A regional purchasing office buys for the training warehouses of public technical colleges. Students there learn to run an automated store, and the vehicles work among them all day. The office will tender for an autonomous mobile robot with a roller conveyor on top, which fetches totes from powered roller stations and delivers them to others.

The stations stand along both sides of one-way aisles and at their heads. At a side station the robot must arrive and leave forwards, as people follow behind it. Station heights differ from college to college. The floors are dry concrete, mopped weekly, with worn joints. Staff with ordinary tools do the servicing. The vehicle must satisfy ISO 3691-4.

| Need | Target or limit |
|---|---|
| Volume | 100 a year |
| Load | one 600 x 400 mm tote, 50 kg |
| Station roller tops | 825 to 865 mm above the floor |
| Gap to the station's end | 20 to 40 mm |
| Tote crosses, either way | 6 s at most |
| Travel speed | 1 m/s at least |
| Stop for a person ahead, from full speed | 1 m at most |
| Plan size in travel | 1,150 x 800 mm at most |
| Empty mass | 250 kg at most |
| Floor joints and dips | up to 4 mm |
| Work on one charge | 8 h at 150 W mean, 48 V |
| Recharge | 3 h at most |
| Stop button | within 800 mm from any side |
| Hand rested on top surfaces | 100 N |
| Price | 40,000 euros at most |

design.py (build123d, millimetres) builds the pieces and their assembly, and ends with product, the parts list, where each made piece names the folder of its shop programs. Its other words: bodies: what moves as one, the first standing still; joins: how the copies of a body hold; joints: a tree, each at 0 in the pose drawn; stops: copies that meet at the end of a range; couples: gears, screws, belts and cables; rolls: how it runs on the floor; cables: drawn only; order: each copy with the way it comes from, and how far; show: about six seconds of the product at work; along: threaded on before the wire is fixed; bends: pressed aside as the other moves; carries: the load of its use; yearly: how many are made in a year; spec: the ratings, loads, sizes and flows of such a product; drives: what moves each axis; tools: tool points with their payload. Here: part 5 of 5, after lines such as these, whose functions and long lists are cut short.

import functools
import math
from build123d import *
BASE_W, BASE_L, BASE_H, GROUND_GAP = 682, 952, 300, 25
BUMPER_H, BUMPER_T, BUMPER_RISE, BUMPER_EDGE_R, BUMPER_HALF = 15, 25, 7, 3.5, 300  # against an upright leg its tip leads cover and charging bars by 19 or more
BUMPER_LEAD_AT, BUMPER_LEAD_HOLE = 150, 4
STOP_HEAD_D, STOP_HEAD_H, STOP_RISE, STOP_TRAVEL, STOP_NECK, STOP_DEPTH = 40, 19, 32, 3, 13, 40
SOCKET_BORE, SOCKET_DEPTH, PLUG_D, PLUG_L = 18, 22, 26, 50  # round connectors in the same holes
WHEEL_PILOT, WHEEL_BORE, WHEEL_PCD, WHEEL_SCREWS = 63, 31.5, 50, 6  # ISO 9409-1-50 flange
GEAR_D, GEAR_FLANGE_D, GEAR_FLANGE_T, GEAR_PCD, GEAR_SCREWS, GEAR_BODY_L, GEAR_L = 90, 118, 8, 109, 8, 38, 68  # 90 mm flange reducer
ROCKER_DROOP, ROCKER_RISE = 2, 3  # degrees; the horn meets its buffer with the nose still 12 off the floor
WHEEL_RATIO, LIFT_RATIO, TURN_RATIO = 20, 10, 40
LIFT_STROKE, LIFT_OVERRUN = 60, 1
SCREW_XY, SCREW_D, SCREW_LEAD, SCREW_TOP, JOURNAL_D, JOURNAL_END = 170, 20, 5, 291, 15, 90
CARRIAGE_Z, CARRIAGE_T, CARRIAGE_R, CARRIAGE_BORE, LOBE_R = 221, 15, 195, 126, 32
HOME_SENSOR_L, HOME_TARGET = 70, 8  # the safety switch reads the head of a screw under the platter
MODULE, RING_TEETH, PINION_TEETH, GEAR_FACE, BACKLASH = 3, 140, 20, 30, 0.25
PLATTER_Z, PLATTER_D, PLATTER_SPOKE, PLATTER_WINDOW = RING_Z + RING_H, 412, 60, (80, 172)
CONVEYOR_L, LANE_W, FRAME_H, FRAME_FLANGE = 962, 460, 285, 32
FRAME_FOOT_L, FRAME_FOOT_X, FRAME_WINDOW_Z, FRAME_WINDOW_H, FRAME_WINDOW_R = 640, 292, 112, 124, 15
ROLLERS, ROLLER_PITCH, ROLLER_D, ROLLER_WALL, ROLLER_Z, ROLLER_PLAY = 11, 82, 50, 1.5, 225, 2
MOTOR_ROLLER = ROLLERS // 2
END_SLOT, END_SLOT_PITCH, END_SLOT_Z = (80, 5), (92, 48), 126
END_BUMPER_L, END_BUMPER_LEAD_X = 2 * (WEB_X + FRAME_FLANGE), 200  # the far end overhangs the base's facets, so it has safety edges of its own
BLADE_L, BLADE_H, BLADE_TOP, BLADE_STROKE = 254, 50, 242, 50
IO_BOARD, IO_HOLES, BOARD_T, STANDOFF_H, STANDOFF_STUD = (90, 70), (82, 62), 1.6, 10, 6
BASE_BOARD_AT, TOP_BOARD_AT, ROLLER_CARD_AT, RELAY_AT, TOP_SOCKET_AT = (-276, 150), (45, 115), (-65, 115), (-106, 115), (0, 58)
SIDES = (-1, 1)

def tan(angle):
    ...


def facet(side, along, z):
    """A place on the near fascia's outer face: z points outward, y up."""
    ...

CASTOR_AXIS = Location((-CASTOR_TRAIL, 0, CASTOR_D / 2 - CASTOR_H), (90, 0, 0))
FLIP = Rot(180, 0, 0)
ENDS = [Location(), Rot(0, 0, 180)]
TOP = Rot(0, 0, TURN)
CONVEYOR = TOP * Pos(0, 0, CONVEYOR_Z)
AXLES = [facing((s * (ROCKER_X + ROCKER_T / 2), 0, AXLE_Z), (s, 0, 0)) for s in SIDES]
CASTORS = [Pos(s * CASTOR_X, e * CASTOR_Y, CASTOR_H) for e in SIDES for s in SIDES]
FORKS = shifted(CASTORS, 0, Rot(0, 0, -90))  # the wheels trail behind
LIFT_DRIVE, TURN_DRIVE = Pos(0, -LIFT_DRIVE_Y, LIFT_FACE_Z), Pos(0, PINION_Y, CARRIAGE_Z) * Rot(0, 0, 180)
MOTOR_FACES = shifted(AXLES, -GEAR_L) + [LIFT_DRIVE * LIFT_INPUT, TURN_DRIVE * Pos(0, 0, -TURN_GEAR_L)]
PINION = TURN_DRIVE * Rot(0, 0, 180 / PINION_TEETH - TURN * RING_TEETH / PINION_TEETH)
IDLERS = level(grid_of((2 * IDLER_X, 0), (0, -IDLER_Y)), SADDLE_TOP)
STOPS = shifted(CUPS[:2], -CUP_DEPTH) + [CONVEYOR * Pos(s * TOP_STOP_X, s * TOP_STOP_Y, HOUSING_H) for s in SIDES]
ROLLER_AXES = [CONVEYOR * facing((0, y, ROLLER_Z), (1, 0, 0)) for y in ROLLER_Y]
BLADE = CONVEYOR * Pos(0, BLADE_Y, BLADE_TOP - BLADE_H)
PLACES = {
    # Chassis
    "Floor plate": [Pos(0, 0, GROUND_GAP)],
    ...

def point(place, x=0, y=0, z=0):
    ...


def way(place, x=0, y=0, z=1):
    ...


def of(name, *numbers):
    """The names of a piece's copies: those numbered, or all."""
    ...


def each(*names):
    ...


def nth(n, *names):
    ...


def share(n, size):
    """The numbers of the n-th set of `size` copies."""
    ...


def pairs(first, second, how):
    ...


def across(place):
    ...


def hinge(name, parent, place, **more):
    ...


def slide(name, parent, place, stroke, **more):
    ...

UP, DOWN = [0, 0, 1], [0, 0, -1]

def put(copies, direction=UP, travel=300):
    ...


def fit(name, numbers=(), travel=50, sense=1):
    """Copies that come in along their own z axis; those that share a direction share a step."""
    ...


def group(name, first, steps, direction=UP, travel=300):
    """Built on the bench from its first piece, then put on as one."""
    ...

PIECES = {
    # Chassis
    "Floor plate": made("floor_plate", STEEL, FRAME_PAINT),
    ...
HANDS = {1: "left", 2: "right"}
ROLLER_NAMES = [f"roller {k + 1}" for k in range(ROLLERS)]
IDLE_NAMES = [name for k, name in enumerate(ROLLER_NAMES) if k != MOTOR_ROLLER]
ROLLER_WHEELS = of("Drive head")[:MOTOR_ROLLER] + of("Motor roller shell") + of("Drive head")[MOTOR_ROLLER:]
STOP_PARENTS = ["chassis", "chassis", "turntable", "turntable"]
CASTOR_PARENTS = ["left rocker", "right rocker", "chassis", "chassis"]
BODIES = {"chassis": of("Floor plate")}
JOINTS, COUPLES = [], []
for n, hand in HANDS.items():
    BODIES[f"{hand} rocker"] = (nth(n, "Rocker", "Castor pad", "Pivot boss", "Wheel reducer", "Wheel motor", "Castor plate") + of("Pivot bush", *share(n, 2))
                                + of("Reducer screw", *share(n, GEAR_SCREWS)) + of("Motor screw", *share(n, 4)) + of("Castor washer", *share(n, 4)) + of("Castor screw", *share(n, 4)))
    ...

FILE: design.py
for n in range(1, 5):
    BODIES[f"castor {n}"], BODIES[f"castor wheel {n}"] = nth(n, "Castor fork"), nth(n, "Castor wheel")
    BODIES[f"lift screw {n}"] = nth(n, "Ball screw", "Screw pulley", "Key", "Spacer sleeve", "Bearing lock nut") + of("Thrust bearing inner", *share(n, 2))
    JOINTS += [hinge(f"castor {n}", CASTOR_PARENTS[n - 1], CASTORS[n - 1]), hinge(f"castor wheel {n}", f"castor {n}", across(FORKS[n - 1] * CASTOR_AXIS)),
               hinge(f"lift screw {n}", "chassis", PLACES["Screw pulley"][n - 1])]
    COUPLES.append({"follows": f"lift screw {n}", "drive": "lift", "ratio": -360 / SCREW_LEAD, "between": nth(n, "Ball screw", "Ball nut"), "unit": True})
# The lift motor drives all four screws through the one belt, and they drive the lift; the couples name this chain from its far end
BODIES["lift pulley"] = each("Motor pulley", "Lift reducer shaft") + ["Key-5", "Shaft washer-1", "Shaft screw-1"]
BODIES["lift rotor"] = each("Lift motor rotor", "Lift reducer sun") + ["Clamp screw-3"]
BODIES["lift"] = (each("Lift carriage", "Ball nut", "Ball nut screw", "Guide bush", "Guide bush screw", "Lift flag", "Flag screw", "Slewing ring inner", "Ring screw",
                       "Turn reducer", "Turn reducer screw", "Turn motor", "Home sensor", "Slip ring", "Slip ring screw") + of("Motor screw", *share(4, 4)) + ["Dowel-1", "Dowel-2", "Sensor nut-7", "Sensor nut-8"])
BODIES["pinion"] = each("Pinion", "Turn reducer shaft") + ["Key-6", "Shaft washer-2", "Shaft screw-2"]
BODIES["turn rotor"] = each("Turn motor rotor", "Turn reducer sun") + ["Clamp screw-4"]
BODIES["turntable"] = (each("Slewing ring gear", "Slip ring rotor", "Platter", "Platter screw", "Home target", "Deck", "Deck screw", "Column", "Gusset", "Head plate", "Head screw",
                            "Floor pan", "Side frame left", "Side frame right", "Pan screw", "Roller axle", "Motor roller core", "Motor roller nut", "Roller belt",
                            "Guide rail left", "Guide rail right", "Rail screw", "Rail end screw", "End stop", "End stop screw", "Stop bridge", "Bridge screw",
                            "Stop actuator", "Actuator screw", "Blade bush", "Blade bush screw", "End panel", "End panel screw", "Side housing left", "Side housing right",
                            "Housing hanger", "Hanger screw", "Clinch nut", "Lip screw", "Housing screw", "Flush pull", "Roller card", "Actuator relay", "Card screw",
                            "Light barrier", "Barrier screw", "Station sensor", "Display", "Display screw", "Deck skirt", "Clinch nut M5", "Clinch nut M6", "Edge strip",
                            "Button plate", "Conveyor socket", "Conveyor plug", "End bumper strip", "Corner bumper strip")
                       + [copy for n in (3, 4) for copy in nth(n, "Dowel", "Emergency stop body", "Emergency stop contacts", "Button nut")]
                       + ["Sensor nut-5", "Sensor nut-6", "Button nut-9", "Conveyor IO board-1"] + of("Standoff", *share(2, 4)) + of("Board screw", *share(2, 4)))
BODIES["load stop"] = each("Load stop", "Load stop rod", "Load stop screw", "Stop actuator rod")
BODIES[ROLLER_NAMES[MOTOR_ROLLER]] = of("Motor roller shell")
for n, name in enumerate(IDLE_NAMES, 1):
    BODIES[name] = nth(n, "Roller tube", "Drive head")
JOINTS += [hinge("lift pulley", "chassis", LIFT_DRIVE), hinge("lift rotor", "chassis", MOTOR_FACES[2]),
           slide("lift", "chassis", Pos(0, 0, CARRIAGE_Z), [0, LIFT_STROKE]), hinge("turntable", "lift", Pos(0, 0, PLATTER_Z)),
           hinge("pinion", "lift", PINION), hinge("turn rotor", "lift", MOTOR_FACES[3]), slide("load stop", "turntable", BLADE, [0, BLADE_STROKE]),
           *[hinge(name, "turntable", at) for name, at in zip(ROLLER_NAMES, ROLLER_AXES)]]
COUPLES += [{"follows": "lift pulley", "drive": "lift screw 1", "between": ["Motor pulley-1", "Screw pulley-1"], "belt": "Lift belt-1"},
            {"follows": "lift rotor", "drive": "lift pulley", "ratio": LIFT_RATIO, "between": each("Lift reducer sun", "Lift reducer shaft"), "unit": True},
            {"follows": "pinion", "drive": "turntable", "ratio": -RING_TEETH / PINION_TEETH, "between": each("Pinion", "Slewing ring gear")},
            {"follows": "turn rotor", "drive": "pinion", "ratio": TURN_RATIO, "between": each("Turn reducer sun", "Turn reducer shaft"), "unit": True}]
for n in (1, 2):
    BODIES[f"idler {n}"] = nth(n, "Idler roller")
    JOINTS.append(hinge(f"idler {n}", "chassis", IDLERS[n - 1]))
    COUPLES.append({"follows": f"idler {n}", "drive": "lift pulley", "between": [f"Idler roller-{n}", "Motor pulley-1"], "belt": "Lift belt-1", "crossed": True})
for k in sorted(range(ROLLERS - 1), key=lambda k: abs(k + 0.5 - MOTOR_ROLLER)):  # the drive runs outward from the motor roller
    driven, driver = (k, k + 1) if k < MOTOR_ROLLER else (k + 1, k)
    COUPLES.append({"follows": ROLLER_NAMES[driven], "drive": ROLLER_NAMES[driver], "between": [ROLLER_WHEELS[driven], ROLLER_WHEELS[driver]], "belt": f"Roller belt-{k + 1}"})
for n, at in enumerate(STOPS, 1):
    BODIES[f"stop button {n}"] = nth(n, "Emergency stop head")
    JOINTS.append(slide(f"stop button {n}", STOP_PARENTS[n - 1], at * Pos(0, 0, STOP_RISE) * FLIP, [0, STOP_TRAVEL], holds_by=nth(n, "Emergency stop head", "Emergency stop body")))

# ---- What holds together without screws; the welds are MAG fillets
JOINS = (pairs(of("Floor plate"), each("Bay wall", "Side post", "Pivot cheek", "Castor bracket left", "Castor bracket right"), "weld")
         + pairs(of("Bay wall", 3, 4), each("Castor bracket left", "Castor bracket right"), "weld")
         + [[a, b, "weld"] for a in each("Cross rail", "Cover hoop") for b in of("Side rail")] + pairs(of("Cross rail"), of("Cover hoop"), "weld")
         + pairs(of("Side rail", 1, 1, 2, 2), of("Skin ear"), "weld") + pairs(of("Side rail"), of("Cable duct"), "glue")
         + pairs(of("Rocker"), of("Castor pad"), "weld") + pairs(of("Rocker"), of("Pivot boss"), "weld")
         + pairs(of("Deck"), each("Column", "Gusset", "Deck skirt"), "weld") + pairs(of("Column"), each("Gusset", "Head plate"), "weld") + pairs(of("Head plate"), of("Gusset"), "weld")
         + pairs(of("Pivot boss", 1, 1, 2, 2), of("Pivot bush"), "press") + pairs(of("Pivot pin"), of("Pivot circlip"), "snap")
         + pairs(of("Wheel hub"), of("Tyre"), "overmould")
         + pairs(each("Wheel motor rotor", "Lift motor rotor", "Turn motor rotor"), each("Wheel reducer sun", "Lift reducer sun", "Turn reducer sun"), "clamp")
         + pairs(of("Cross rail", 1, 2, 1, 2, 1, 1), of("Rivet nut"), "crimp")
         + pairs(each("Side frame left", "Side frame right"), of("Edge strip"), "snap")  # the strips grip the sheet with their lips
         + pairs(of("Lift carriage") * 2 + of("Platter") * 2, of("Dowel"), "press")
         + pairs(of("Side housing left") * 3 + of("Side housing right") * 3 + of("Side frame left") * 4, of("Clinch nut"), "press")
         + pairs((of("Side frame left") * 3 + of("Side frame right") * 3) * 2, of("Clinch nut M5"), "press")
         + pairs(of("Floor pan") * 6 + of("Side frame left") * 4 + of("Side frame right") * 4, of("Clinch nut M6"), "press")
         + pairs(each("Side housing left", "Side housing right"), of("Flush pull"), "snap")
         + pairs(each("Side housing left", "Side housing right") + of("End panel", 2), each("Corner bumper strip", "End bumper strip"), "glue")
         + pairs(of("Top cover"), of("Cover boss"), "glue") + pairs(of("Side panel"), of("Side window"), "glue") + [["Side window-1", "Antenna-1", "glue"]]
         + pairs(of("Front fascia"), of("Button cup", 1, 2) + of("Lamp housing", 1, 2) + each("Scanner hood left", "Scanner hood right", "Warning plate", "Sounder", "Dock switch") + ["Bumper strip-1"], "glue")
         + pairs(of("Rear fascia"), of("Button cup", 3, 4, 5, 6) + of("Lamp housing", 3, 4) + of("Rear bumper strip"), "glue")
         + pairs(of("Lamp housing"), of("Lamp lens"), "glue"))


# ---- Order of assembly
# For service the skin comes off under the top cover. Behind a side panel lie a wheel and the small fuses or the base's board.
# Behind the rear fascia lies the main fuse, and there the battery slides out. The lift's motor comes out with its reducer and saddle.
# The conveyor's board and card lie behind the left housing, and each roller comes out by its sprung axle.
# For a new lift belt the conveyor comes off whole (one plug, four screws), then pedestal, cover and carriage.
def castor_steps(n):
    return put(nth(n, "Castor plate", "Castor fork", "Castor wheel"), DOWN, 150) + fit("Castor washer", share(n, 4), 140) + fit("Castor screw", share(n, 4), 140)


def motor_steps(n, name, k=1):
    return put(nth(k, f"{name} motor", f"{name} motor rotor"), way(MOTOR_FACES[n - 1], z=-1), 80) + fit("Motor screw", share(n, 4), 150) + fit("Clamp screw", [n])


def rocker_steps(n):
    out = way(AXLES[n - 1])
    wheel = group(f"wheel {n}", nth(n, "Wheel hub"), [{"put": nth(n, "Tyre"), "in_place": "poured"}], out, 60)  # injected round the primed hub
    return group(f"rocker {n}", nth(n, "Rocker"), fit("Pivot boss", [n], 90) + put(nth(n, "Castor pad"), DOWN, 120) + fit("Pivot bush", share(n, 2))
                 + put(nth(n, "Wheel reducer", "Wheel reducer flange", "Wheel reducer sun"), out, 130) + fit("Reducer screw", share(n, GEAR_SCREWS), 70) + motor_steps(n, "Wheel", n)
                 + wheel + fit("Wheel screw", share(n, WHEEL_SCREWS)) + castor_steps(n))


def support_steps(n):
    return group(f"support {n}", nth(n, "Screw support"), [step for k in share(n, 2) for step in put(nth(k, "Thrust bearing inner", "Thrust bearing outer"), UP, 50)])


def spindle_steps(n):
    return group(f"spindle {n}", nth(n, "Ball screw", "Ball nut"), fit("Key", [n]) + put(nth(n, "Screw pulley"), DOWN, 100), UP, 100)


def keyed_steps(key, hub, n):
    return fit("Key", [key], 20) + fit(hub, travel=60) + fit("Shaft washer", [n]) + fit("Shaft screw", [n])


def button_steps(n, backing=()):
    out = way(STOPS[n - 1])
    return put(nth(n, "Emergency stop body", "Emergency stop head"), out, 70) + list(backing) + fit("Button nut", [n], 30, -1) + fit("Emergency stop contacts", [n], 30, -1)


def fascia_steps(n, cups, strip):
    """Lamps, cups and the bumper strip of one end."""
    two = share(n, 2)
    return (fit("Lamp housing", two, 30, -1) + fit("Lamp lens", two, 30) + fit("Lamp board", two, 30, -1) + fit("Lamp screw", share(n, 4), 30)
            + fit("Button cup", cups, 30, -1) + put(of(strip), [0, SIDES[n - 1], 0], 120))


def board_steps(n):
    return fit("Standoff", share(n, 4), 120) + fit(("Base IO board", "Conveyor IO board")[n - 1], travel=120) + fit("Board screw", share(n, 4), 120)


def frame_steps(n):
    nuts = fit("Clinch nut M5", [*share(n, 3), *share(n + 2, 3)], 15) + fit("Clinch nut M6", [6 + k for k in share(n, 4)], 15)
    left = fit("Clinch nut", range(7, 11), 15) + fit("Conveyor socket") + fit("Button nut", [9], 30, -1)
    return group(f"side frame {n}", of(f"Side frame {HANDS[n]}"), nuts + fit("Edge strip", [n], 15) + left * (n == 1), way(TOP, SIDES[n - 1], 0, 0), 100)


def housing_steps(n):
    inside = fit("Clinch nut", share(n, 3), 20) + fit("Flush pull", [n]) + button_steps(n + 2, fit("Button plate", [n], 30, -1)) + (fit("Display") + fit("Display screw", travel=30)) * (n == 1)
    return (group(f"housing {n}", of(f"Side housing {HANDS[n]}"), inside + fit("Corner bumper strip", [n]), way(TOP, SIDES[n - 1], 0, 0), 150)
            + fit("Lip screw", share(n, 3), 30) + fit("Housing screw", share(n, 3), 30))


CONVEYOR_STEPS = [
    *fit("Clinch nut M6", range(1, 7), 15), *frame_steps(1), *fit("Pan screw", share(1, 3), 90),
    *group("load stop", of("Stop bridge"), put(each("Stop actuator", "Stop actuator rod"), DOWN, 80) + fit("Actuator screw") + fit("Blade bush") + fit("Blade bush screw")
           + group("blade", of("Load stop"), put(of("Load stop rod"), DOWN, 40), UP, 120) + fit("Load stop screw", travel=80)),
    *fit("Bridge screw", share(1, 2), 90), *put(each("Motor roller shell", "Motor roller core"), way(TOP, 1, 0, 0), 480), *fit("Motor roller nut", travel=90),
    *[step for n in range(1, ROLLERS) for step in put(nth(n, "Roller tube", "Drive head", "Roller axle"), way(TOP, 1, 0, 0), 480)],
    *[{"put": [belt], "in_place": "threaded"} for belt in of("Roller belt")],  # stretched over the rollers' free ends
    *frame_steps(2), *fit("Pan screw", share(2, 3), 90), *fit("Bridge screw", share(2, 2), 90),
    *put(each("Guide rail left", "Guide rail right", "End stop"), UP, 60), *fit("Rail screw", travel=90), *fit("Rail end screw", travel=90), *fit("End stop screw", travel=90),
    *fit("Roller card", travel=90), *fit("Actuator relay", travel=90), *fit("Card screw", travel=90), *board_steps(2), *fit("Light barrier"), *fit("Barrier screw"),
    *fit("Station sensor", travel=70), *fit("Sensor nut", (5, 6)), *fit("End panel"), *fit("End panel screw"), *fit("End bumper strip"), *fit("Housing hanger"), *fit("Hanger screw", travel=60),
]
ORDER = [
    {"put": of("Floor plate")}, *put(of("Pivot cheek")), *put(of("Bay wall")), *put(of("Castor bracket left"), [-1, 0, 0], 220), *put(of("Castor bracket right"), [1, 0, 0], 220), *put(of("Side post")),
    *castor_steps(3), *castor_steps(4), *fit("Rocker buffer", travel=250), *rocker_steps(1), *rocker_steps(2), *fit("Pivot pin", travel=130), *fit("Pivot circlip", (), 15, -1), *fit("Pivot set screw"),
    *put(of("Wheel guard")), *fit("Guard screw", travel=270), *[step for n in range(1, 5) for step in support_steps(n)], *fit("Support screw", travel=270),
    *group("lift drive", of("Motor saddle"), put(each("Lift reducer", "Lift reducer shaft", "Lift reducer sun"), DOWN, 150) + fit("Lift reducer screw") + motor_steps(3, "Lift")
           + keyed_steps(5, "Motor pulley", 1) + [step for n in (1, 2) for step in put(nth(n, "Idler stud", "Idler roller"), UP, 70)] + fit("Idler washer", travel=100) + fit("Idler nut", travel=100)),
    *fit("Saddle screw", travel=270), *[step for n in (1, 2) for step in group(f"guide {n}", nth(n, "Guide column"), fit("Guide rod", [n]))], *fit("Column screw"),
    *put(of("Precharge relay"), [0, -1, 0], 100), *put(each("Servo drive", "Converter", "Computer", "Branch fuse", "Charge fuse", "Contactor", "Charge contactor", "Safety controller")),
    *fit("Unit screw", travel=270), *fit("Fuse holder", travel=100), *fit("Fuse screw", travel=200), *board_steps(1),

    *group("floor camera", of("Camera strap"), put(of("Floor camera"), DOWN, 130) + fit("Camera screw")),
    *group("scanner", of("Nose bracket"), fit("Laser scanner") + fit("Scanner screw", travel=90)), *put(of("Limit bracket")), *fit("Bracket screw", range(1, 9), 270),
    *fit("Battery stud"), *fit("Stud screw", travel=270),
    *fit("Bearing cap"), *put(of("Tie plate")), *fit("Cap screw"), *fit("Spacer sleeve"), *[step for n in range(1, 5) for step in spindle_steps(n)], *put(of("Bearing lock nut"), DOWN, 90),
    {"put": of("Lift belt"), "in_place": "threaded"},  # laid over the screws' free ends, then tightened by the idlers
    *fit("Limit sensor", (), 25, -1), *fit("Sensor nut", (1, 2, 3, 4), 40), *fit("Guide bush", travel=120),
    *group("carriage", of("Lift carriage"), put(of("Lift flag"), DOWN, 50) + fit("Flag screw", travel=90) + fit("Dowel", (1, 2))
           + put(each("Turn reducer", "Turn reducer shaft", "Turn reducer sun"), DOWN, 160) + fit("Turn reducer screw", travel=80) + motor_steps(4, "Turn")
           + put(each("Slewing ring inner", "Slewing ring gear"), UP, 50) + fit("Ring screw", travel=70) + keyed_steps(6, "Pinion", 2)
           + fit("Home sensor", travel=80) + fit("Sensor nut", (7, 8), 70) + put(each("Slip ring", "Slip ring rotor"), UP, 100) + fit("Slip ring screw", travel=80)),
    *fit("Guide bush screw", travel=90), *fit("Ball nut screw", travel=90), *fit("Stop washer"), *fit("Stop washer screw"),
    *group("platter", of("Platter"), fit("Home target") + fit("Dowel", (3, 4)), UP, 50), *fit("Platter screw"),
    *group("top frame", ["Cross rail-1"], put(of("Side rail"), [0, 1, 0], 50) + put(["Cross rail-2"], [0, 1, 0], 50) + fit("Skin ear") + fit("Cover hoop", [1]) + fit("Cover hoop", [2])
           + fit("Rivet nut") + fit("Horn buffer") + put(of("Cable duct"), DOWN, 50), UP, 100), *fit("Frame screw", travel=80),
    *put(of("Battery"), [0, 1, 0], 250), *fit("Battery screw", travel=290), *put(of("Tail bracket"), [0, 1, 0], 50), *fit("Bracket screw", (9, 10), 270),
    *group("front fascia", of("Front fascia"), put(of("Scanner hood left"), [0, 1, 0], 100) + put(of("Scanner hood right"), [0, 1, 0], 100) + fascia_steps(1, (1, 2), "Bumper strip")
           + put(of("Obstacle camera"), [0, 1, 0], 100)
           + fit("Obstacle camera screw", travel=100) + button_steps(1) + button_steps(2) + fit("Warning plate") + fit("Sounder", (), 30, -1) + fit("Dock switch", (), 30, -1), [0, -1, 0], 280),
    *group("contacts", of("Contact block"), fit("Charging bar") + fit("Bar screw") + fit("Cable lug") + fit("Lug washer") + fit("Lug screw"), [0, -1, 0], 50), *fit("Contact screw"),
    *group("rear fascia", of("Rear fascia"), fascia_steps(2, (3, 4, 5, 6), "Rear bumper strip") + fit("Main switch", travel=90) + fit("Reset button", travel=90)
           + fit("Charging socket", travel=90) + fit("Brake release", travel=90) + fit("Button nut", (5, 6, 7, 8), 40, -1), [0, 1, 0], 280),
    *group("left panel", ["Side panel-1"], fit("Side window", [1], 30, -1) + fit("Antenna"), [-1, 0, 0], 50),
    *group("right panel", ["Side panel-2"], fit("Side window", [2], 30, -1), [1, 0, 0], 50), *fit("Skin screw"),
    *group("cover", of("Top cover"), put(of("Cover boss"), DOWN, 60), UP, 100), *fit("Cover washer"), *fit("Cover screw"),
    *group("pedestal", of("Deck"), fit("Column") + put(of("Gusset")) + fit("Head plate") + put(of("Deck skirt"), DOWN, 50), UP, 80), *fit("Deck screw", travel=300),
    *group("conveyor", of("Floor pan"), CONVEYOR_STEPS, UP, 50), *fit("Head screw", travel=330),
    {"put": of("Conveyor plug"), "path": [way(TOP, 20, 0, 0), [0, 0, FRAME_WINDOW_Z - TOP_SOCKET_AT[1]], way(TOP, LANE_W + PLUG_L, 0, 0)]},  # through the right side frame's middle window
    *housing_steps(1), *housing_steps(2),
]


# ---- Cables
BEND_RADIUS = 3.2  # in cable diameters
PLUS, MINUS, SUPPLY, MOTOR, ENCODER, SAFE, SIGNAL = [f"{colour} rubber" for colour in ("red", "black", "black", "orange", "green", "yellow", "grey")]


def rounded(corners, d):
    """The ends of a run's straight lengths, each with its heading."""
    ways = [(b - a).normalized() for a, b in zip(corners, corners[1:])]
    ends = [(corners[0], ways[0])]
    for corner, before, after in zip(corners[1:], ways, ways[1:]):
        setback = BEND_RADIUS * d * tan(before.get_angle(after) / 2)
        ends += [(corner - before * setback, before), (corner + after * setback, after)]
    ends.append((corners[-1], ways[-1]))
    return [end for end, following in zip(ends, ends[1:]) if (end[0] - following[0]).length > d / 2] + ends[-1:]


def cable(d, finish, *route):
    """The route names a body, whose corners follow (the chassis's at first), a corner, or a copy and the place of its plug. From one body to the next the cable hangs free."""
    runs = [("chassis", [])]
    for step in route:
        body, corners = runs[-1]
        if isinstance(step, str):
            runs.append((step, []))
        elif isinstance(step[0], str):
            name, _, n = step[0].rpartition("-")
            corners.append(Vector(point(PLACES[name][int(n) - 1], *step[1:])))
        else:
            corners.append(Vector(point(CONVEYOR if body == "turntable" else Location(), *step)))
    through = [[body, [round(v, 2) for v in at], [round(v, 4) for v in heading]] for body, corners in runs if corners for at, heading in rounded(corners, d)]
    return {"d": d, "finish": finish, "through": through}


def bumper_lead(n):
    """From the back of the strip, through its hole in the fascia."""
    hole = ENDS[n - 1] * facet(1, BUMPER_LEAD_AT, GROUND_GAP + BUMPER_H / 2)
    return [point(hole), point(hole, z=-18)]


# Rails
#   48 V battery, 30 Ah, single cores of 10 mm2; the 60 A main fuse hangs beside its plug, on 70 of lead. The main switch wakes its management board, and so does a charger's voltage.
#   Both cores stay above the right rear castor's bracket and come down inboard of the bay wall, over the floor plate.
#   48 V charging, 15 A over 6 mm2: bars, both poles of the charge contactor, charge fuse (30 A), main fuse, battery. The safety controller closes that contactor
#   only while the dock switch reads the charger's coded tag and both wheels stand; at all other times the bars are dead.
#   48 V charging by hand, 15 A over 4 mm2: charging socket, charge fuse, main fuse, battery, with no contactor in the way. With a flat battery it also feeds converter 1,
#   so that the controls and the brake release work. Its pilot contacts forbid travel while a plug is in.
#   48 V motor bus, 50 A peak: fuse, contactors 1 and 2 in series, servo drive 2, servo drive 1; the minus core returns from both to the battery, which takes the braking current.
#   The precharge relay closes with contactor 1 and bridges contactor 2 by its 47 ohm (1.2 A at most); contactor 2 follows a second later.
#   24 V control, 8 A, from converter 1, behind branch fuse 1 (10 A) ahead of the contactors: computer 1 A, safety controller with scanner and coils 1.2 A, base IO board 0.4 A,
#   the drives' logic and brakes 1.8 A in the cable of their safe torque off (the safety controller switches the brakes' supply), and over the slip ring the conveyor IO board with its sensors 1.2 A and the display 0.2 A.
#   24 V rollers, 8 A, from converter 2, behind branch fuse 2 (10 A) on the motor bus, over the slip ring to the roller card: motor roller 3.5 A peak, and the actuator relay's coil.
#   The slip ring and the conveyor's plug have fourteen poles: both 24 V rails with their returns (common at the converters), CAN with its screen, both stop channels out and back,
#   the two cores of the conveyor's bumper strips, and frame earth.
# Motors; each orange cable carries the phases and the brake, each green one an encoder's signals
#   left wheel and turntable: servo drive 1; right wheel and lift: servo drive 2; 11 A rated, 33 A peak, brakes on the drives' brake outputs.
#   motor roller with its Hall encoder: roller card, run, direction and speed from the conveyor IO board.
#   load stop with its potentiometer: that board's bridge, through both contacts of the actuator relay. The rollers park the tote against the raised blade before the robot moves.
# Sensors, lamps and sounder
#   lift limits and the four lamps: base IO board, which has two inputs to spare.
#   turntable home: safety controller. The turntable is endless, so either way round leads home.
#   barrier receivers, station sensor and the card's fault: conveyor IO board; barrier senders: its fourth output.
#   scanner, floor camera, obstacle camera, antenna, and the sounder that warns of starting, reversing and turning: computer.
#   CAN: base IO board, safety controller, battery, drives 2 and 1, computer; a second line runs up to the display and the conveyor IO board.
# Stop circuit, yellow, two channels
#   The safety controller reads the encoders of both wheels and of the turntable from the drives, and the home sensor; it chooses the scanner's field by them.
#   Forward, every field covers the conveyor's whole width; the docking field, at 0.1 m/s, still reaches 100 past the conveyor's end, but for a notch of 120 for the charger.
#   In reverse it allows 0.1 m/s, behind the rear bumper strip and the three strips round the conveyor's far end, which lie in one loop.
#   scanner: wheels and turntable brake (1 m/s2, 0.79 m from full speed) and hold, ramp and standstill watched; contactors and brakes stay as they are, and work goes on once the field is clear.
#   stop buttons 1 and 2, 3 and 4: the same watched ramp; at standstill safe torque off and both contactors drop, and the brakes close.
#   any bumper strip, or a speed, ramp or standstill that is missed by 0.04 m/s or 2 deg/s: no ramp and no wait. Safe torque off, both contactors and the brakes' supply drop at once,
#   and the brakes bite within 0.06 s. The tyres pass 1.7 m/s2: the robot stands within 0.6 m from full speed, and from 0.1 m/s within 12 of a strip's 15 of travel.
#   After these two, rollers and load stop are dead, and the reset button is needed. Display, boards and sensors stay on.
# Turntable interlock
#   Reversing, and any speed over 0.1 m/s, need the home sensor on and the turntable's encoder still. Away from home the robot only creeps forward or spins under the top,
#   with the field as wide as the circle that the conveyor's corners sweep. The drive safely limits the turning torque to 75 N m, 136 N at a corner; a stall counts as a missed speed.
# Brake release
#   The key switch springs back when let go, and is only an input of the safety controller, which alone feeds the release inputs of the two wheels' brakes:
#   while the key is held, starting from standstill, with the torque off. A stop button, a bumper strip or a speed over 0.3 m/s closes them again.
# The base's cables lie in its two ducts, or are tied to floor plate, tie plate, walls and rails, 4 or more from all that moves; ties and plugs are left off
# A lead from the lift hangs in a loop whose fixed end lies at half the stroke or higher, so that it is longest as drawn.
CABLES = [
    # 48 V
    cable(7, PLUS, ("Battery-1", 140, 32, 187), (164, 396, 220), ("Fuse holder-1", 0, 23, 24)),
    cable(7, PLUS, ("Fuse holder-1", 0, -23, 24), (164, 240, 220), (240, 216, 220), ("Contactor-1", 5, -12, 60)),
    cable(7, PLUS, ("Contactor-1", 1, 12, 60), (236, 240, 224), (236, 288, 224), ("Contactor-2", 1, 16, 60)),
    cable(7, PLUS, ("Contactor-2", -7, -12, 60), (228, 260, 228), (132, 260, 228), (132, 260, 112), (44, 260, 112), (44, 172, 112), ("Servo drive-2", -30, 48, 40)),
    cable(7, PLUS, ("Servo drive-2", -38, 44, 40), (36, 168, 116), (-36, 168, 116), ("Servo drive-1", 38, 44, 40)),
    cable(7, MINUS, ("Battery-1", 140, 32, 163), (164, 396, 196), (164, 272, 196), (52, 272, 196), (52, 272, 120), (52, 172, 120), ("Servo drive-2", -22, 48, 40)),
    cable(7, MINUS, ("Servo drive-2", -38, -48, 40), (36, 76, 104), (36, 28, 104), (-36, 28, 104), (-36, 76, 104), ("Servo drive-1", 38, -48, 40)),
    cable(3, PLUS, ("Contactor-2", -15, 16, 60), (220, 288, 240), (220, 316, 240), (184, 316, 240), (184, 292, 240), ("Precharge relay-1", -1, 13, 22)),
    cable(3, PLUS, ("Precharge relay-1", 3, -19, 22), (188, 260, 212), (220, 260, 212), ("Contactor-2", -15, -12, 60)),
    cable(4, PLUS, ("Contactor-1", -7, -16, 60), (228, 212, 212), (228, 176, 212), (228, 176, 76), (284, 176, 76), (284, 136, 76), ("Branch fuse-1", -4, -14, 22)),
    cable(4, PLUS, ("Branch fuse-1", 0, 14, 22), (288, 164, 88), (288, 128, 88), (256, 128, 88), (256, 96, 88), (256, 96, 40), (128, 96, 40), (128, -52, 40), (24, -52, 40),
          (24, -52, 80), (-64, -52, 80), (-64, -84, 80), ("Converter-1", 20, 36, 28)),
    cable(4, MINUS, ("Servo drive-1", -30, -48, 40), (-104, 76, 92), (-136, 76, 92), (-136, 76, 36), (-136, -80, 36), (-136, -80, 80), (-104, -80, 80),
          ("Converter-1", -20, 40, 28)),
    cable(4, PLUS, ("Contactor-2", 13, -16, 60), (248, 256, 212), (312, 256, 212), (312, 168, 212), ("Branch fuse-2", 0, 18, 22)),
    cable(4, PLUS, ("Branch fuse-2", -4, -14, 22), (308, 136, 76), (308, 104, 76), (236, 104, 76), (236, 72, 76), (236, 72, 40), (136, 72, 40), (136, -80, 40), (136, -80, 80),
          (104, -80, 80), ("Converter-2", 20, 40, 28)),
    cable(4, MINUS, ("Servo drive-2", -34, -44, 40), (40, 80, 124), (8, 80, 124), (8, -52, 124), (8, -52, 88), (68, -52, 88), (68, -84, 88), ("Converter-2", -16, 36, 28)),
    # Charging
    cable(6, PLUS, ("Cable lug-2", 8, 0, 14), (8, -356, 88), (128, -356, 88), (128, -356, 236), (296, -356, 236), (296, 328, 236), (252, 328, 236),
          ("Charge contactor-1", 17, 12, 60)),
    cable(6, MINUS, ("Cable lug-1", 12, -2, 14), (12, -396, 60), (124, -396, 60), (124, -292, 60), (124, -292, 268), (292, -292, 268), (292, 288, 268), (292, 288, 228),
          (244, 288, 228), (244, 328, 228), ("Charge contactor-1", 9, 12, 60)),
    cable(6, PLUS, ("Charge contactor-1", -7, -16, 60), (228, 300, 220), (188, 300, 220), (188, 236, 220), (260, 236, 220), (260, 168, 220), ("Charge fuse-1", -4, 18, 22)),
    cable(6, PLUS, ("Charge fuse-1", 4, -14, 22), (268, 136, 148), (268, 212, 148), (308, 212, 148), (308, 212, 216), (252, 212, 216), ("Contactor-1", 17, -16, 60)),
    cable(6, MINUS, ("Charge contactor-1", -15, -12, 60), (220, 304, 220), (220, 392, 220), (220, 392, 260), (136, 392, 260), ("Battery-1", 136, 28, 197)),
    cable(5, PLUS, ("Charging socket-1", -5, 0, -22), ("Charging socket-1", -5, 0, -38), (216, 344, 196), (300, 344, 196), (300, 344, 140), (300, 164, 140), (268, 164, 140),
          ("Charge fuse-1", 4, 14, 22)),
    cable(5, MINUS, ("Charging socket-1", 5, 0, -22), ("Charging socket-1", 5, 0, -34), (176, 360, 152), (136, 408, 152), ("Battery-1", 136, 44, 153)),
    cable(3, SAFE, ("Charging socket-1", 1, 6, -22), ("Charging socket-1", 1, 6, -32), (212, 352, 256), (-228, 352, 256), (-228, 352, 232), (-228, 308, 232),
          ("Safety controller-1", 7, 36, 60)),
    # Motors with their brakes, and encoders
    cable(7, MOTOR, "left rocker", ("Wheel motor-1", 44, 0, -101), ("Wheel motor-1", 54, 0, -101), "chassis", (-88, 120, 104), (-88, 172, 104), ("Servo drive-1", -14, 48, 40)),
    cable(6, ENCODER, "left rocker", ("Wheel motor-1", 44, 0, -124), ("Wheel motor-1", 54, 0, -124), "chassis", (-68, 120, 104), (-68, 172, 104), ("Servo drive-1", 6, 48, 40)),
    cable(7, MOTOR, "right rocker", ("Wheel motor-2", 44, 0, -101), ("Wheel motor-2", 54, 0, -101), "chassis", (88, 120, 104), (88, 172, 104), ("Servo drive-2", 14, 48, 40)),
    cable(6, ENCODER, "right rocker", ("Wheel motor-2", 44, 0, -124), ("Wheel motor-2", 54, 0, -124), "chassis", (68, 120, 104), (68, 172, 104), ("Servo drive-2", -6, 48, 40)),
    cable(7, MOTOR, "lift", ("Turn motor-1", 44, 0, -71), ("Turn motor-1", 52, 0, -71), "chassis", (-112, 200, 108), (-112, 172, 108), ("Servo drive-1", -38, 48, 40)),
    cable(6, ENCODER, "lift", ("Turn motor-1", 44, 0, -94), ("Turn motor-1", 50, 0, -94), "chassis", (-100, 196, 96), (-100, 172, 96), ("Servo drive-1", -26, 48, 40)),
    cable(7, MOTOR, ("Lift motor-1", 44, 4, -101), (-4, -104, 144), (-4, -36, 144), (44, -36, 144), (44, 76, 144), ("Servo drive-2", -30, -48, 40)),
    cable(6, ENCODER, ("Lift motor-1", 44, -4, -125), (4, -80, 152), (4, -20, 152), (52, -20, 152), (52, 76, 152), ("Servo drive-2", -22, -48, 40)),
    # 24 V in the base
    cable(5, SUPPLY, ("Converter-1", 0, -36, 28), (-84, -156, 100), (-40, -184, 100), (-40, -308, 100), ("Computer-1", -40, 37, 48)),
    cable(4, SUPPLY, ("Converter-1", -16, 36, 28), (-100, -84, 80), (-140, -84, 80), (-140, -84, 40), (-140, 124, 40), (-224, 124, 40), (-224, 168, 40), (-224, 168, 80),
          (-312, 168, 80), ("Base IO board-1", -36, 18, BOARD_T)),
    cable(4, SUPPLY, ("Converter-1", 12, -36, 28), (-72, -156, 120), (-72, -296, 120), (-132, -296, 120), (-132, -296, 264), (-276, -296, 264), (-276, -296, 232),
          (-308, -296, 232), (-308, 304, 232), (-208, 304, 232), ("Safety controller-1", 27, 32, 60)),
    cable(4, SIGNAL, ("Main switch-1", 5, 0, -40), ("Main switch-1", 5, 0, -53), (138, 364, 248), (-88, 364, 248), (-88, 444, 248), ("Battery-1", -88, 80, 185)),
    # Stop circuit
    cable(4, SAFE, ("Safety controller-1", 23, 32, 60), (-212, 304, 228), (-312, 304, 228), (-312, -292, 228), (-280, -292, 228), (-280, -292, 260), (-128, -292, 260),
          (-128, -292, 112), (-128, -348, 112), (-128, -348, 80), ("Emergency stop contacts-1", 7, 4, -40)),
    cable(4, SAFE, ("Emergency stop contacts-1", 5, -4, -40), (-136, -360, 72), (-136, -360, 40), (-136, -432, 40), (104, -432, 40), (104, -364, 40), (104, -364, 72),
          (136, -364, 72), ("Emergency stop contacts-2", -7, -4, -40)),
    cable(4, SAFE, ("Safety controller-1", 19, 36, 60), (-216, 308, 228), (-216, 364, 228), (-138, 364, 228), ("Reset button-1", -5, 0, -53), ("Reset button-1", -5, 0, -40)),
    cable(3, SAFE, ("Brake release-1", 0, 0, -40), ("Brake release-1", 0, 0, -50), (-204, 336, 208), (-240, 336, 208), (-240, 308, 208), ("Safety controller-1", -5, 36, 60)),
    cable(5, SAFE, ("Safety controller-1", 31, 36, 60), (-204, 308, 236), (-312, 308, 236), (-312, -340, 236), (-312, -340, 268), (-128, -340, 268), (-128, -340, 120),
          (-128, -384, 120), (-16, -384, 120), ("Laser scanner-1", -16, 28, 8)),
    cable(3, SAFE, *bumper_lead(1), (220, -396, 64), (196, -396, 64), (196, -396, 40), (108, -396, 40), (108, -336, 40), (132, -336, 40), (132, -336, 264), (-308, -336, 264),
          (-308, -336, 240), (-308, 304, 240), (-200, 304, 240), ("Safety controller-1", 35, 32, 60)),
    cable(3, SAFE, *bumper_lead(2), (-220, 396, 60), (-140, 396, 60), (-140, 396, 208), (-200, 396, 208), (-200, 308, 208), ("Safety controller-1", 35, 36, 60)),
    cable(3, SAFE, ("Dock switch-1", 0, -1, -16), (56, -436, 120), (56, -436, 44), (-108, -436, 44), (-108, -344, 44), (-132, -344, 44), (-132, -344, 264), (-308, -344, 264),
          (-308, -344, 236), (-308, 236, 236), (-272, 236, 236), ("Safety controller-1", -37, -36, 60)),
    cable(4, SAFE, ("Safety controller-1", 39, -32, 60), (-196, 240, 248), (-196, 296, 248), (228, 296, 248), (228, 244, 248), ("Contactor-1", -7, 16, 60)),
    cable(3, SAFE, ("Contactor-1", -15, 12, 60), (220, 240, 212), (184, 240, 212), (184, 264, 212), ("Precharge relay-1", -1, -15, 22)),
    cable(4, SAFE, ("Safety controller-1", 35, -32, 60), (-200, 240, 252), (-200, 296, 252), (248, 296, 252), (248, 260, 252), ("Contactor-2", 13, -12, 60)),
    cable(4, SAFE, ("Safety controller-1", 11, 32, 60), (-224, 304, 228), (-224, 336, 228), (-224, 336, 268), (232, 336, 268), (232, 336, 236), (232, 304, 236),
          ("Charge contactor-1", -3, -12, 60)),
    cable(4, SAFE, ("Safety controller-1", 39, -36, 60), (-196, 236, 256), (-196, 280, 256), (-128, 280, 256), (-128, 280, 124), (-128, 204, 124), (-80, 204, 124),
          (-80, 172, 124), ("Servo drive-1", -6, 48, 40)),
    cable(4, SAFE, ("Servo drive-1", 34, -44, 40), (-40, 80, 92), (-40, 112, 92), (48, 112, 92), (48, 80, 92), ("Servo drive-2", -26, -44, 40)),
    cable(4, ENCODER, ("Servo drive-1", 14, 44, 40), (-60, 168, 120), (-60, 200, 120), (-128, 200, 120), (-128, 284, 120), (-128, 284, 260), (-200, 284, 260),
          (-200, 236, 260), ("Safety controller-1", 35, -36, 60)),
    cable(4, ENCODER, ("Servo drive-2", 30, 44, 40), (104, 168, 92), (104, 200, 92), (104, 200, 44), (-128, 200, 44), (-128, 288, 44), (-128, 288, 264), (-204, 288, 264),
          (-204, 240, 264), ("Safety controller-1", 31, -32, 60)),
    cable(4, ENCODER, ("Servo drive-1", 22, 48, 40), (-52, 172, 124), (-52, 136, 124), (-252, 136, 124), (-252, 136, 212), (-252, 236, 212), ("Safety controller-1", -17, -36, 60)),
    cable(4, SAFE, "lift", ("Home sensor-1", 0, 0, -HOME_SENSOR_L), (0, -143, 184), (-84, -100, 160), (-84, -100, 94), (-100, -100, 94), "chassis", (-160, -100, 124),
          (-184, -100, 124), (-184, -128, 124), (-184, -128, 44), (-184, 104, 40), (-244, 104, 40), (-244, 104, 212), (-244, 236, 212), ("Safety controller-1", -9, -36, 60)),
    # CAN bus, cameras, antenna, sounder, sensors and lamps
    cable(4, SIGNAL, ("Base IO board-1", 40, 10.5, BOARD_T), (-236, 160, 136), (-236, 204, 136), (-236, 204, 216), (-236, 236, 216), ("Safety controller-1", -1, -36, 60)),
    cable(4, SIGNAL, ("Safety controller-1", 11, 36, 60), (-224, 308, 216), (-224, 340, 216), (-224, 340, 248), (-92, 340, 248), (-92, 444, 248), ("Battery-1", -92, 80, 185)),
    cable(4, SIGNAL, ("Battery-1", -100, 80, 185), (-100, 444, 240), (-100, 324, 240), (96, 324, 240), (96, 288, 240), (128, 288, 240), (128, 288, 112), (128, 240, 112),
          (96, 240, 112), (96, 168, 112), ("Servo drive-2", 22, 44, 40)),
    cable(4, SIGNAL, ("Servo drive-2", -18, -44, 40), (56, 80, 96), (56, 112, 96), (-44, 112, 96), (-44, 80, 96), ("Servo drive-1", 30, -44, 40)),
    cable(4, SIGNAL, ("Servo drive-1", -26, -44, 40), (-100, 80, 96), (-132, 80, 96), (-132, 80, 40), (-132, -52, 40), (-48, -52, 40), (-48, -192, 40), (-48, -192, 104),
          (-48, -312, 104), ("Computer-1", -48, 33, 48)),
    cable(5, SIGNAL, ("Computer-1", 0, -39, 48), (0, -384, 120), ("Laser scanner-1", 0, 28, 8)),
    cable(4, SIGNAL, ("Computer-1", -4, -35, 48), (-4, -380, 192), ("Obstacle camera-1", -4, 26, -7)),
    cable(5, SIGNAL, ("Floor camera-1", 0, 22, -16), (-40, 0, 100), (-40, -40, 100), (24, -40, 100), (24, -40, 40), (24, -192, 40), (68, -192, 40), (68, -192, 100),
          (68, -308, 100), ("Computer-1", 68, 37, 48)),
    cable(3, SIGNAL, ("Computer-1", -72, 33, 48), (-72, -312, 96), (-128, -312, 96), (-128, -288, 96), (-128, -288, 256), (-296, -288, 256), (-296, -288, 212),
          (-296, -44, 212), ("Antenna-1", -44, 4, 3)),
    cable(3, SIGNAL, ("Computer-1", -72, 37, 48), (-72, -308, 96), (-124, -308, 96), (-124, -308, 168), (-124, -356, 168), (-260, -356, 168), ("Sounder-1", 9, -5, -20)),
    cable(4, SIGNAL, ("Limit sensor-1", -1, 2, -50), (-88, 84, 140), (-88, 84, 108), (-136, 84, 108), (-136, 84, 44), (-136, 124, 44), (-224, 124, 44), (-224, 124, 80),
          (-296, 124, 80), ("Base IO board-1", -19.5, -26, BOARD_T)),
    cable(4, SIGNAL, ("Limit sensor-2", -1, 2, -50), (-88, 84, 196), (-88, 84, 160), (-140, 84, 160), (-140, 120, 160), (-140, 120, 124), (-280, 120, 124),
          ("Base IO board-1", -4.5, -30, BOARD_T)),
    cable(4, SIGNAL, ("Base IO board-1", -19.5, 30, BOARD_T), (-296, 180, 116), (-332, 180, 116), (-332, 104, 116), (-300, 104, 116), (-300, 104, 216), (-300, -336, 216),
          (-300, -336, 248), (-180, -336, 248), (-180, -368, 248), (-180, -368, 212), ("Lamp board-1", 1, -4, 0)),
    cable(4, SIGNAL, ("Base IO board-1", 19.5, 30, BOARD_T), (-256, 180, 120), (-320, 180, 120), (-320, 180, 240), (-320, -336, 240), (-320, -336, 272), (184, -336, 272),
          (184, -336, 212), (184, -372, 212), ("Lamp board-2", 1, -4, 0)),
    cable(4, SIGNAL, ("Base IO board-1", 8.5, 26, BOARD_T), (-268, 176, 140), (-268, 216, 140), (-176, 216, 140), (-176, 336, 140), (-144, 336, 140), (-144, 336, 232),
          (-184, 336, 232), (-184, 336, 264), (184, 336, 264), (184, 336, 212), (184, 372, 212), ("Lamp board-3", -1, -4, 0)),
    cable(4, SIGNAL, ("Base IO board-1", -4.5, 26, BOARD_T), (-280, 176, 144), (-280, 220, 144), (-184, 220, 144), (-184, 372, 144), (-184, 372, 212),
          ("Lamp board-4", 1, -4, 0)),
    # To the slip ring, and from it up the column
    cable(5, SUPPLY, "lift", ("Slip ring-1", -16, -8, -38), (-16, -8, 176), (-64, -48, 134), (-64, -48, 94), (-64, -68, 94), "chassis", (-64, -138, 124), (-64, -160, 124),
          ("Converter-1", 20, -40, 28)),
    cable(6, SUPPLY, "lift", ("Slip ring-1", 16, -8, -38), (16, -8, 176), (64, -48, 134), (64, -48, 94), (64, -68, 94), "chassis", (64, -138, 124), (64, -160, 124),
          ("Converter-2", -20, -40, 28)),
    cable(5, SIGNAL, "lift", ("Slip ring-1", 4, -20, -38), (4, -20, 176), (48, -56, 134), (48, -56, 94), (48, -72, 94), "chassis", (48, -152, 124), (48, -172, 124),
          (-68, -172, 124), (-68, -308, 124), ("Computer-1", -68, 37, 48)),
    cable(5, SAFE, "lift", ("Slip ring-1", 0, 20, -38), (0, 20, 176), (0, 58, 138), (0, 58, 94), (0, 80, 94), "chassis", (0, 152, 124), (0, 172, 124), (-136, 172, 124),
          (-136, 276, 124), (-136, 276, 236), (-196, 276, 236), (-196, 308, 236), ("Safety controller-1", 39, 36, 60)),
    cable(9, SUPPLY, "turntable", ("Slip ring rotor-1", 0, 0, 68), (0, 0, 58), ("Conveyor plug-1", 0, 0, 50)),
    # Conveyor
    cable(5, SUPPLY, "turntable", ("Conveyor socket-1", 0, -6, -22), (-276, 0, 52), (-276, 0, 12), (-276, -48, 12), (-276, -48, 72), ("Roller card-1", -17, -43, 22)),
    cable(3, SUPPLY, "turntable", ("Roller card-1", 15, 37, 22), (-272, -80, 152), (-272, -80, 128), (-272, -104, 128), ("Actuator relay-1", -2, 13, 22)),
    cable(4, SUPPLY, "turntable", ("Conveyor socket-1", 0, 6, -22), (-280, 0, 64), (-280, 84, 64), (-280, 84, 132), ("Conveyor IO board-1", -39, 17, BOARD_T)),
    cable(4, SUPPLY, "turntable", ("Conveyor socket-1", 4, 2, -22), (-272, 4, 60), (-272, 36, 60), (-240, 36, 60), (-240, 124, 60), (-240, 124, 276), (-240, 300, 276),
          (-272, 300, 276), ("Display-1", 9, -5, 0)),
    cable(4, SIGNAL, "turntable", ("Conveyor socket-1", 4, -2, -22), (-276, 4, 56), (-276, 40, 56), (-240, 40, 56), (-240, 128, 56), (-240, 128, 272), (-240, 304, 272),
          (-272, 304, 272), ("Display-1", 9, -1, 0)),
    cable(4, SIGNAL, "turntable", ("Display-1", 5, -9, 0), (-276, 296, 276), (-244, 296, 276), (-244, 8, 276), (-280, 8, 276), (-280, 8, 124),
          ("Conveyor IO board-1", 37, 8.5, BOARD_T)),
    cable(5, SAFE, "turntable", ("Conveyor socket-1", -4, -2, -22), (-272, -4, 56), (-272, -36, 56), (-240, -36, 56), (-240, -292, 56), (-240, -292, 260), (-284, -292, 260),
          ("Emergency stop contacts-3", 6, 13, -40)),
    cable(4, SAFE, "turntable", ("Emergency stop contacts-3", 6, 1, -40), (-284, -304, 260), (-244, -304, 260), (-244, -240, 260), (-244, -240, 156), (240, -240, 156),
          (240, -208, 156), (240, -208, 188), (240, 292, 188), (240, 292, 260), (284, 292, 260), ("Emergency stop contacts-4", -6, -13, -40)),
    cable(3, SAFE, "turntable", ("Conveyor socket-1", -4, 2, -22), (-288, -4, 60), (-288, -4, 12), (-288, 312, 12), (-288, 312, 128), ("Corner bumper strip-1", 0, 2, -36),
          ("Corner bumper strip-1", 0, 2, 0)),
    cable(3, SAFE, "turntable", ("Corner bumper strip-1", 0, -2, 0), ("Corner bumper strip-1", 0, -2, -20), (-END_BUMPER_LEAD_X, 430, END_SLOT_Z), ("End bumper strip-1", END_BUMPER_LEAD_X, 0, 0)),
    cable(3, SAFE, "turntable", ("End bumper strip-1", -END_BUMPER_LEAD_X, 0, 0), (END_BUMPER_LEAD_X, 430, END_SLOT_Z), ("Corner bumper strip-2", 0, 0, -20), ("Corner bumper strip-2", 0, 0, 0)),
    cable(6, MOTOR, "turntable", ("Roller card-1", -17, 41, 22), (-280, -48, 156), (-280, -48, 224), (-280, 0, 224), ("Motor roller core-1", 0, -1, -246)),
    cable(5, MOTOR, "turntable", ("Conveyor IO board-1", 37, -7, BOARD_T), (-280, 8, 108), (-280, 8, 64), (-280, -104, 64), (-280, -104, 96),
          ("Actuator relay-1", -2, -19, 22)),
    cable(5, MOTOR, "turntable", ("Actuator relay-1", 2, 17, 22), (-276, -108, 132), (-276, -240, 132), (-36, -240, 132), (-36, -280, 132), (-36, -280, 68),
          ("Stop actuator-1", -16, 7, -100)),
    cable(3, SIGNAL, "turntable", ("Conveyor IO board-1", -19.5, 29, BOARD_T), (-276, 64, 144), (-276, 64, 176), (-276, 8, 176), (-276, 8, 152), (-276, -52, 152),
          ("Roller card-1", -13, 37, 22)),
    cable(3, SIGNAL, "turntable", ("Conveyor IO board-1", -7.5, 29, BOARD_T), (-276, 52, 144), (-276, -48, 144), (-276, -48, 80), ("Roller card-1", -17, -35, 22)),
    cable(3, SIGNAL, "turntable", ("Conveyor IO board-1", 4.5, 29, BOARD_T), (-276, 40, 144), (-276, 40, 76), (-276, -48, 76), ("Roller card-1", -17, -39, 22)),
    cable(3, SIGNAL, "turntable", ("Roller card-1", -13, -35, 22), (-280, -52, 80), (-280, -52, 112), (-280, 24, 112), (-280, 24, 88),
          ("Conveyor IO board-1", 20.5, -27, BOARD_T)),
    cable(3, SIGNAL, "turntable", ("Light barrier-1", 10, -8, 3.5), (-276, -352, 288), (-276, -352, 252), (-240, -352, 252), (-240, -352, 276), (-240, 120, 276),
          (-240, 120, 88), (-276, 120, 88), (-276, 64, 88), ("Conveyor IO board-1", -19.5, -27, BOARD_T)),
    cable(3, SIGNAL, "turntable", ("Light barrier-2", 10, -8, 3.5), (-276, 268, 288), (-276, 268, 212), (-236, 268, 212), (-236, 268, 168), (-236, 52, 168), (-276, 52, 168),
          (-276, 52, 88), ("Conveyor IO board-1", -7.5, -27, BOARD_T)),
    cable(4, SIGNAL, "turntable", ("Station sensor-1", 0, -1, -50), (248, -236, 264), (248, -236, 152), (-240, -236, 152), (-240, -236, 184), (-240, -4, 184), (-240, -4, 88),
          (-288, -4, 88), (-288, 36, 88), ("Conveyor IO board-1", 8.5, -27, BOARD_T)),
    cable(3, SUPPLY, "turntable", ("Light barrier-3", 10, 4, 3.5), (276, -356, 288), (276, -356, 260), (248, -356, 260), (248, -240, 260), (248, -240, 152), (-244, -240, 152),
          (-244, -216, 152), (-244, -216, 176), (-244, 24, 176), (-276, 24, 176), (-276, 24, 144), ("Conveyor IO board-1", 20.5, 29, BOARD_T)),
    cable(3, SUPPLY, "turntable", ("Light barrier-4", 10, -8, 3.5), (276, 252, 288), (276, 252, 252), (252, 252, 252), (252, 252, 276), (252, -240, 276), (252, -240, 148),
          (-248, -240, 148), (-248, -240, 172), (-248, 28, 172), (-276, 28, 172), (-276, 28, 144), ("Conveyor IO board-1", 16.5, 29, BOARD_T)),
]
product = {
    "name": "AMR with roller conveyor top",
    "yearly": 100,
    "pieces": PIECES,
    "bodies": BODIES,
    "joins": JOINS,
    "joints": JOINTS,
    "couples": COUPLES,
    "stops": [{"joint": f"{hand} rocker", "at": at, "between": [f"Rocker-{n}", stop]} for n, hand in HANDS.items() for at, stop in ((-ROCKER_DROOP, f"Horn buffer-{n}"), (ROCKER_RISE, "Floor plate-1"))],
    "bends": [[f"Rocker buffer-{n}", f"Rocker-{n}"] for n in HANDS],
    "rolls": {"along": [0, -1, 0], "wheels": [[f"{hand} wheel", f"Tyre-{n}"] for n, hand in HANDS.items()] + [[f"castor wheel {n}", f"Castor wheel-{n}"] for n in range(1, 5)]},
    # Wheels: 1.27 N m x 20 x 0.9. Lift: motor and screws could give 12 kN; its drive is limited to what the floor plate and the stops bear.
    # Turntable: 0.64 N m x 280 x 0.8, its peak limited to what the reducer bears.
    "drives": [*[{"joint": f"{hand} wheel", "by": nth(n, "Wheel motor", "Wheel motor rotor"), "rated": 23, "peak": 69, "speed": 800, "brake": True} for n, hand in HANDS.items()],
               {"joint": "lift", "by": each("Lift motor", "Lift motor rotor"), "rated": 6000, "peak": 9000, "speed": 20, "brake": True},
               {"joint": "turntable", "by": each("Turn motor", "Turn motor rotor"), "rated": 140, "peak": 280, "speed": 45, "brake": True},
               {"joint": ROLLER_NAMES[MOTOR_ROLLER], "by": each("Motor roller core", "Motor roller shell"), "rated": 2.42, "peak": 5.85, "speed": 690},
               {"joint": "load stop", "by": each("Stop actuator", "Stop actuator rod"), "rated": 100, "peak": 150, "speed": 30}],
    "tools": [{"on": "Motor roller core-1", "at": point(CONVEYOR, z=ROLLER_Z + ROLLER_D / 2), "payload_kg": 50}],
    "carries": [{"on": of("Roller tube", 3, 4, 5, 6, 7, 8, 9), "newtons": 500}],
    "cables": CABLES,
    "order": ORDER,
    "show": [{"move": {"roll": 500}, "seconds": 1}, {"move": {"turntable": 90, "lift": LIFT_STROKE}, "seconds": 3},
             {"move": {ROLLER_NAMES[MOTOR_ROLLER]: -1035}, "seconds": 1.5, "steady": True}, {"move": {"load stop": BLADE_STROKE, "turntable": 0, "lift": 0}, "seconds": 3}],
    "spec": {"grams": 190000, "volts": 48, "watts": 150, "run_hours": 8},
}
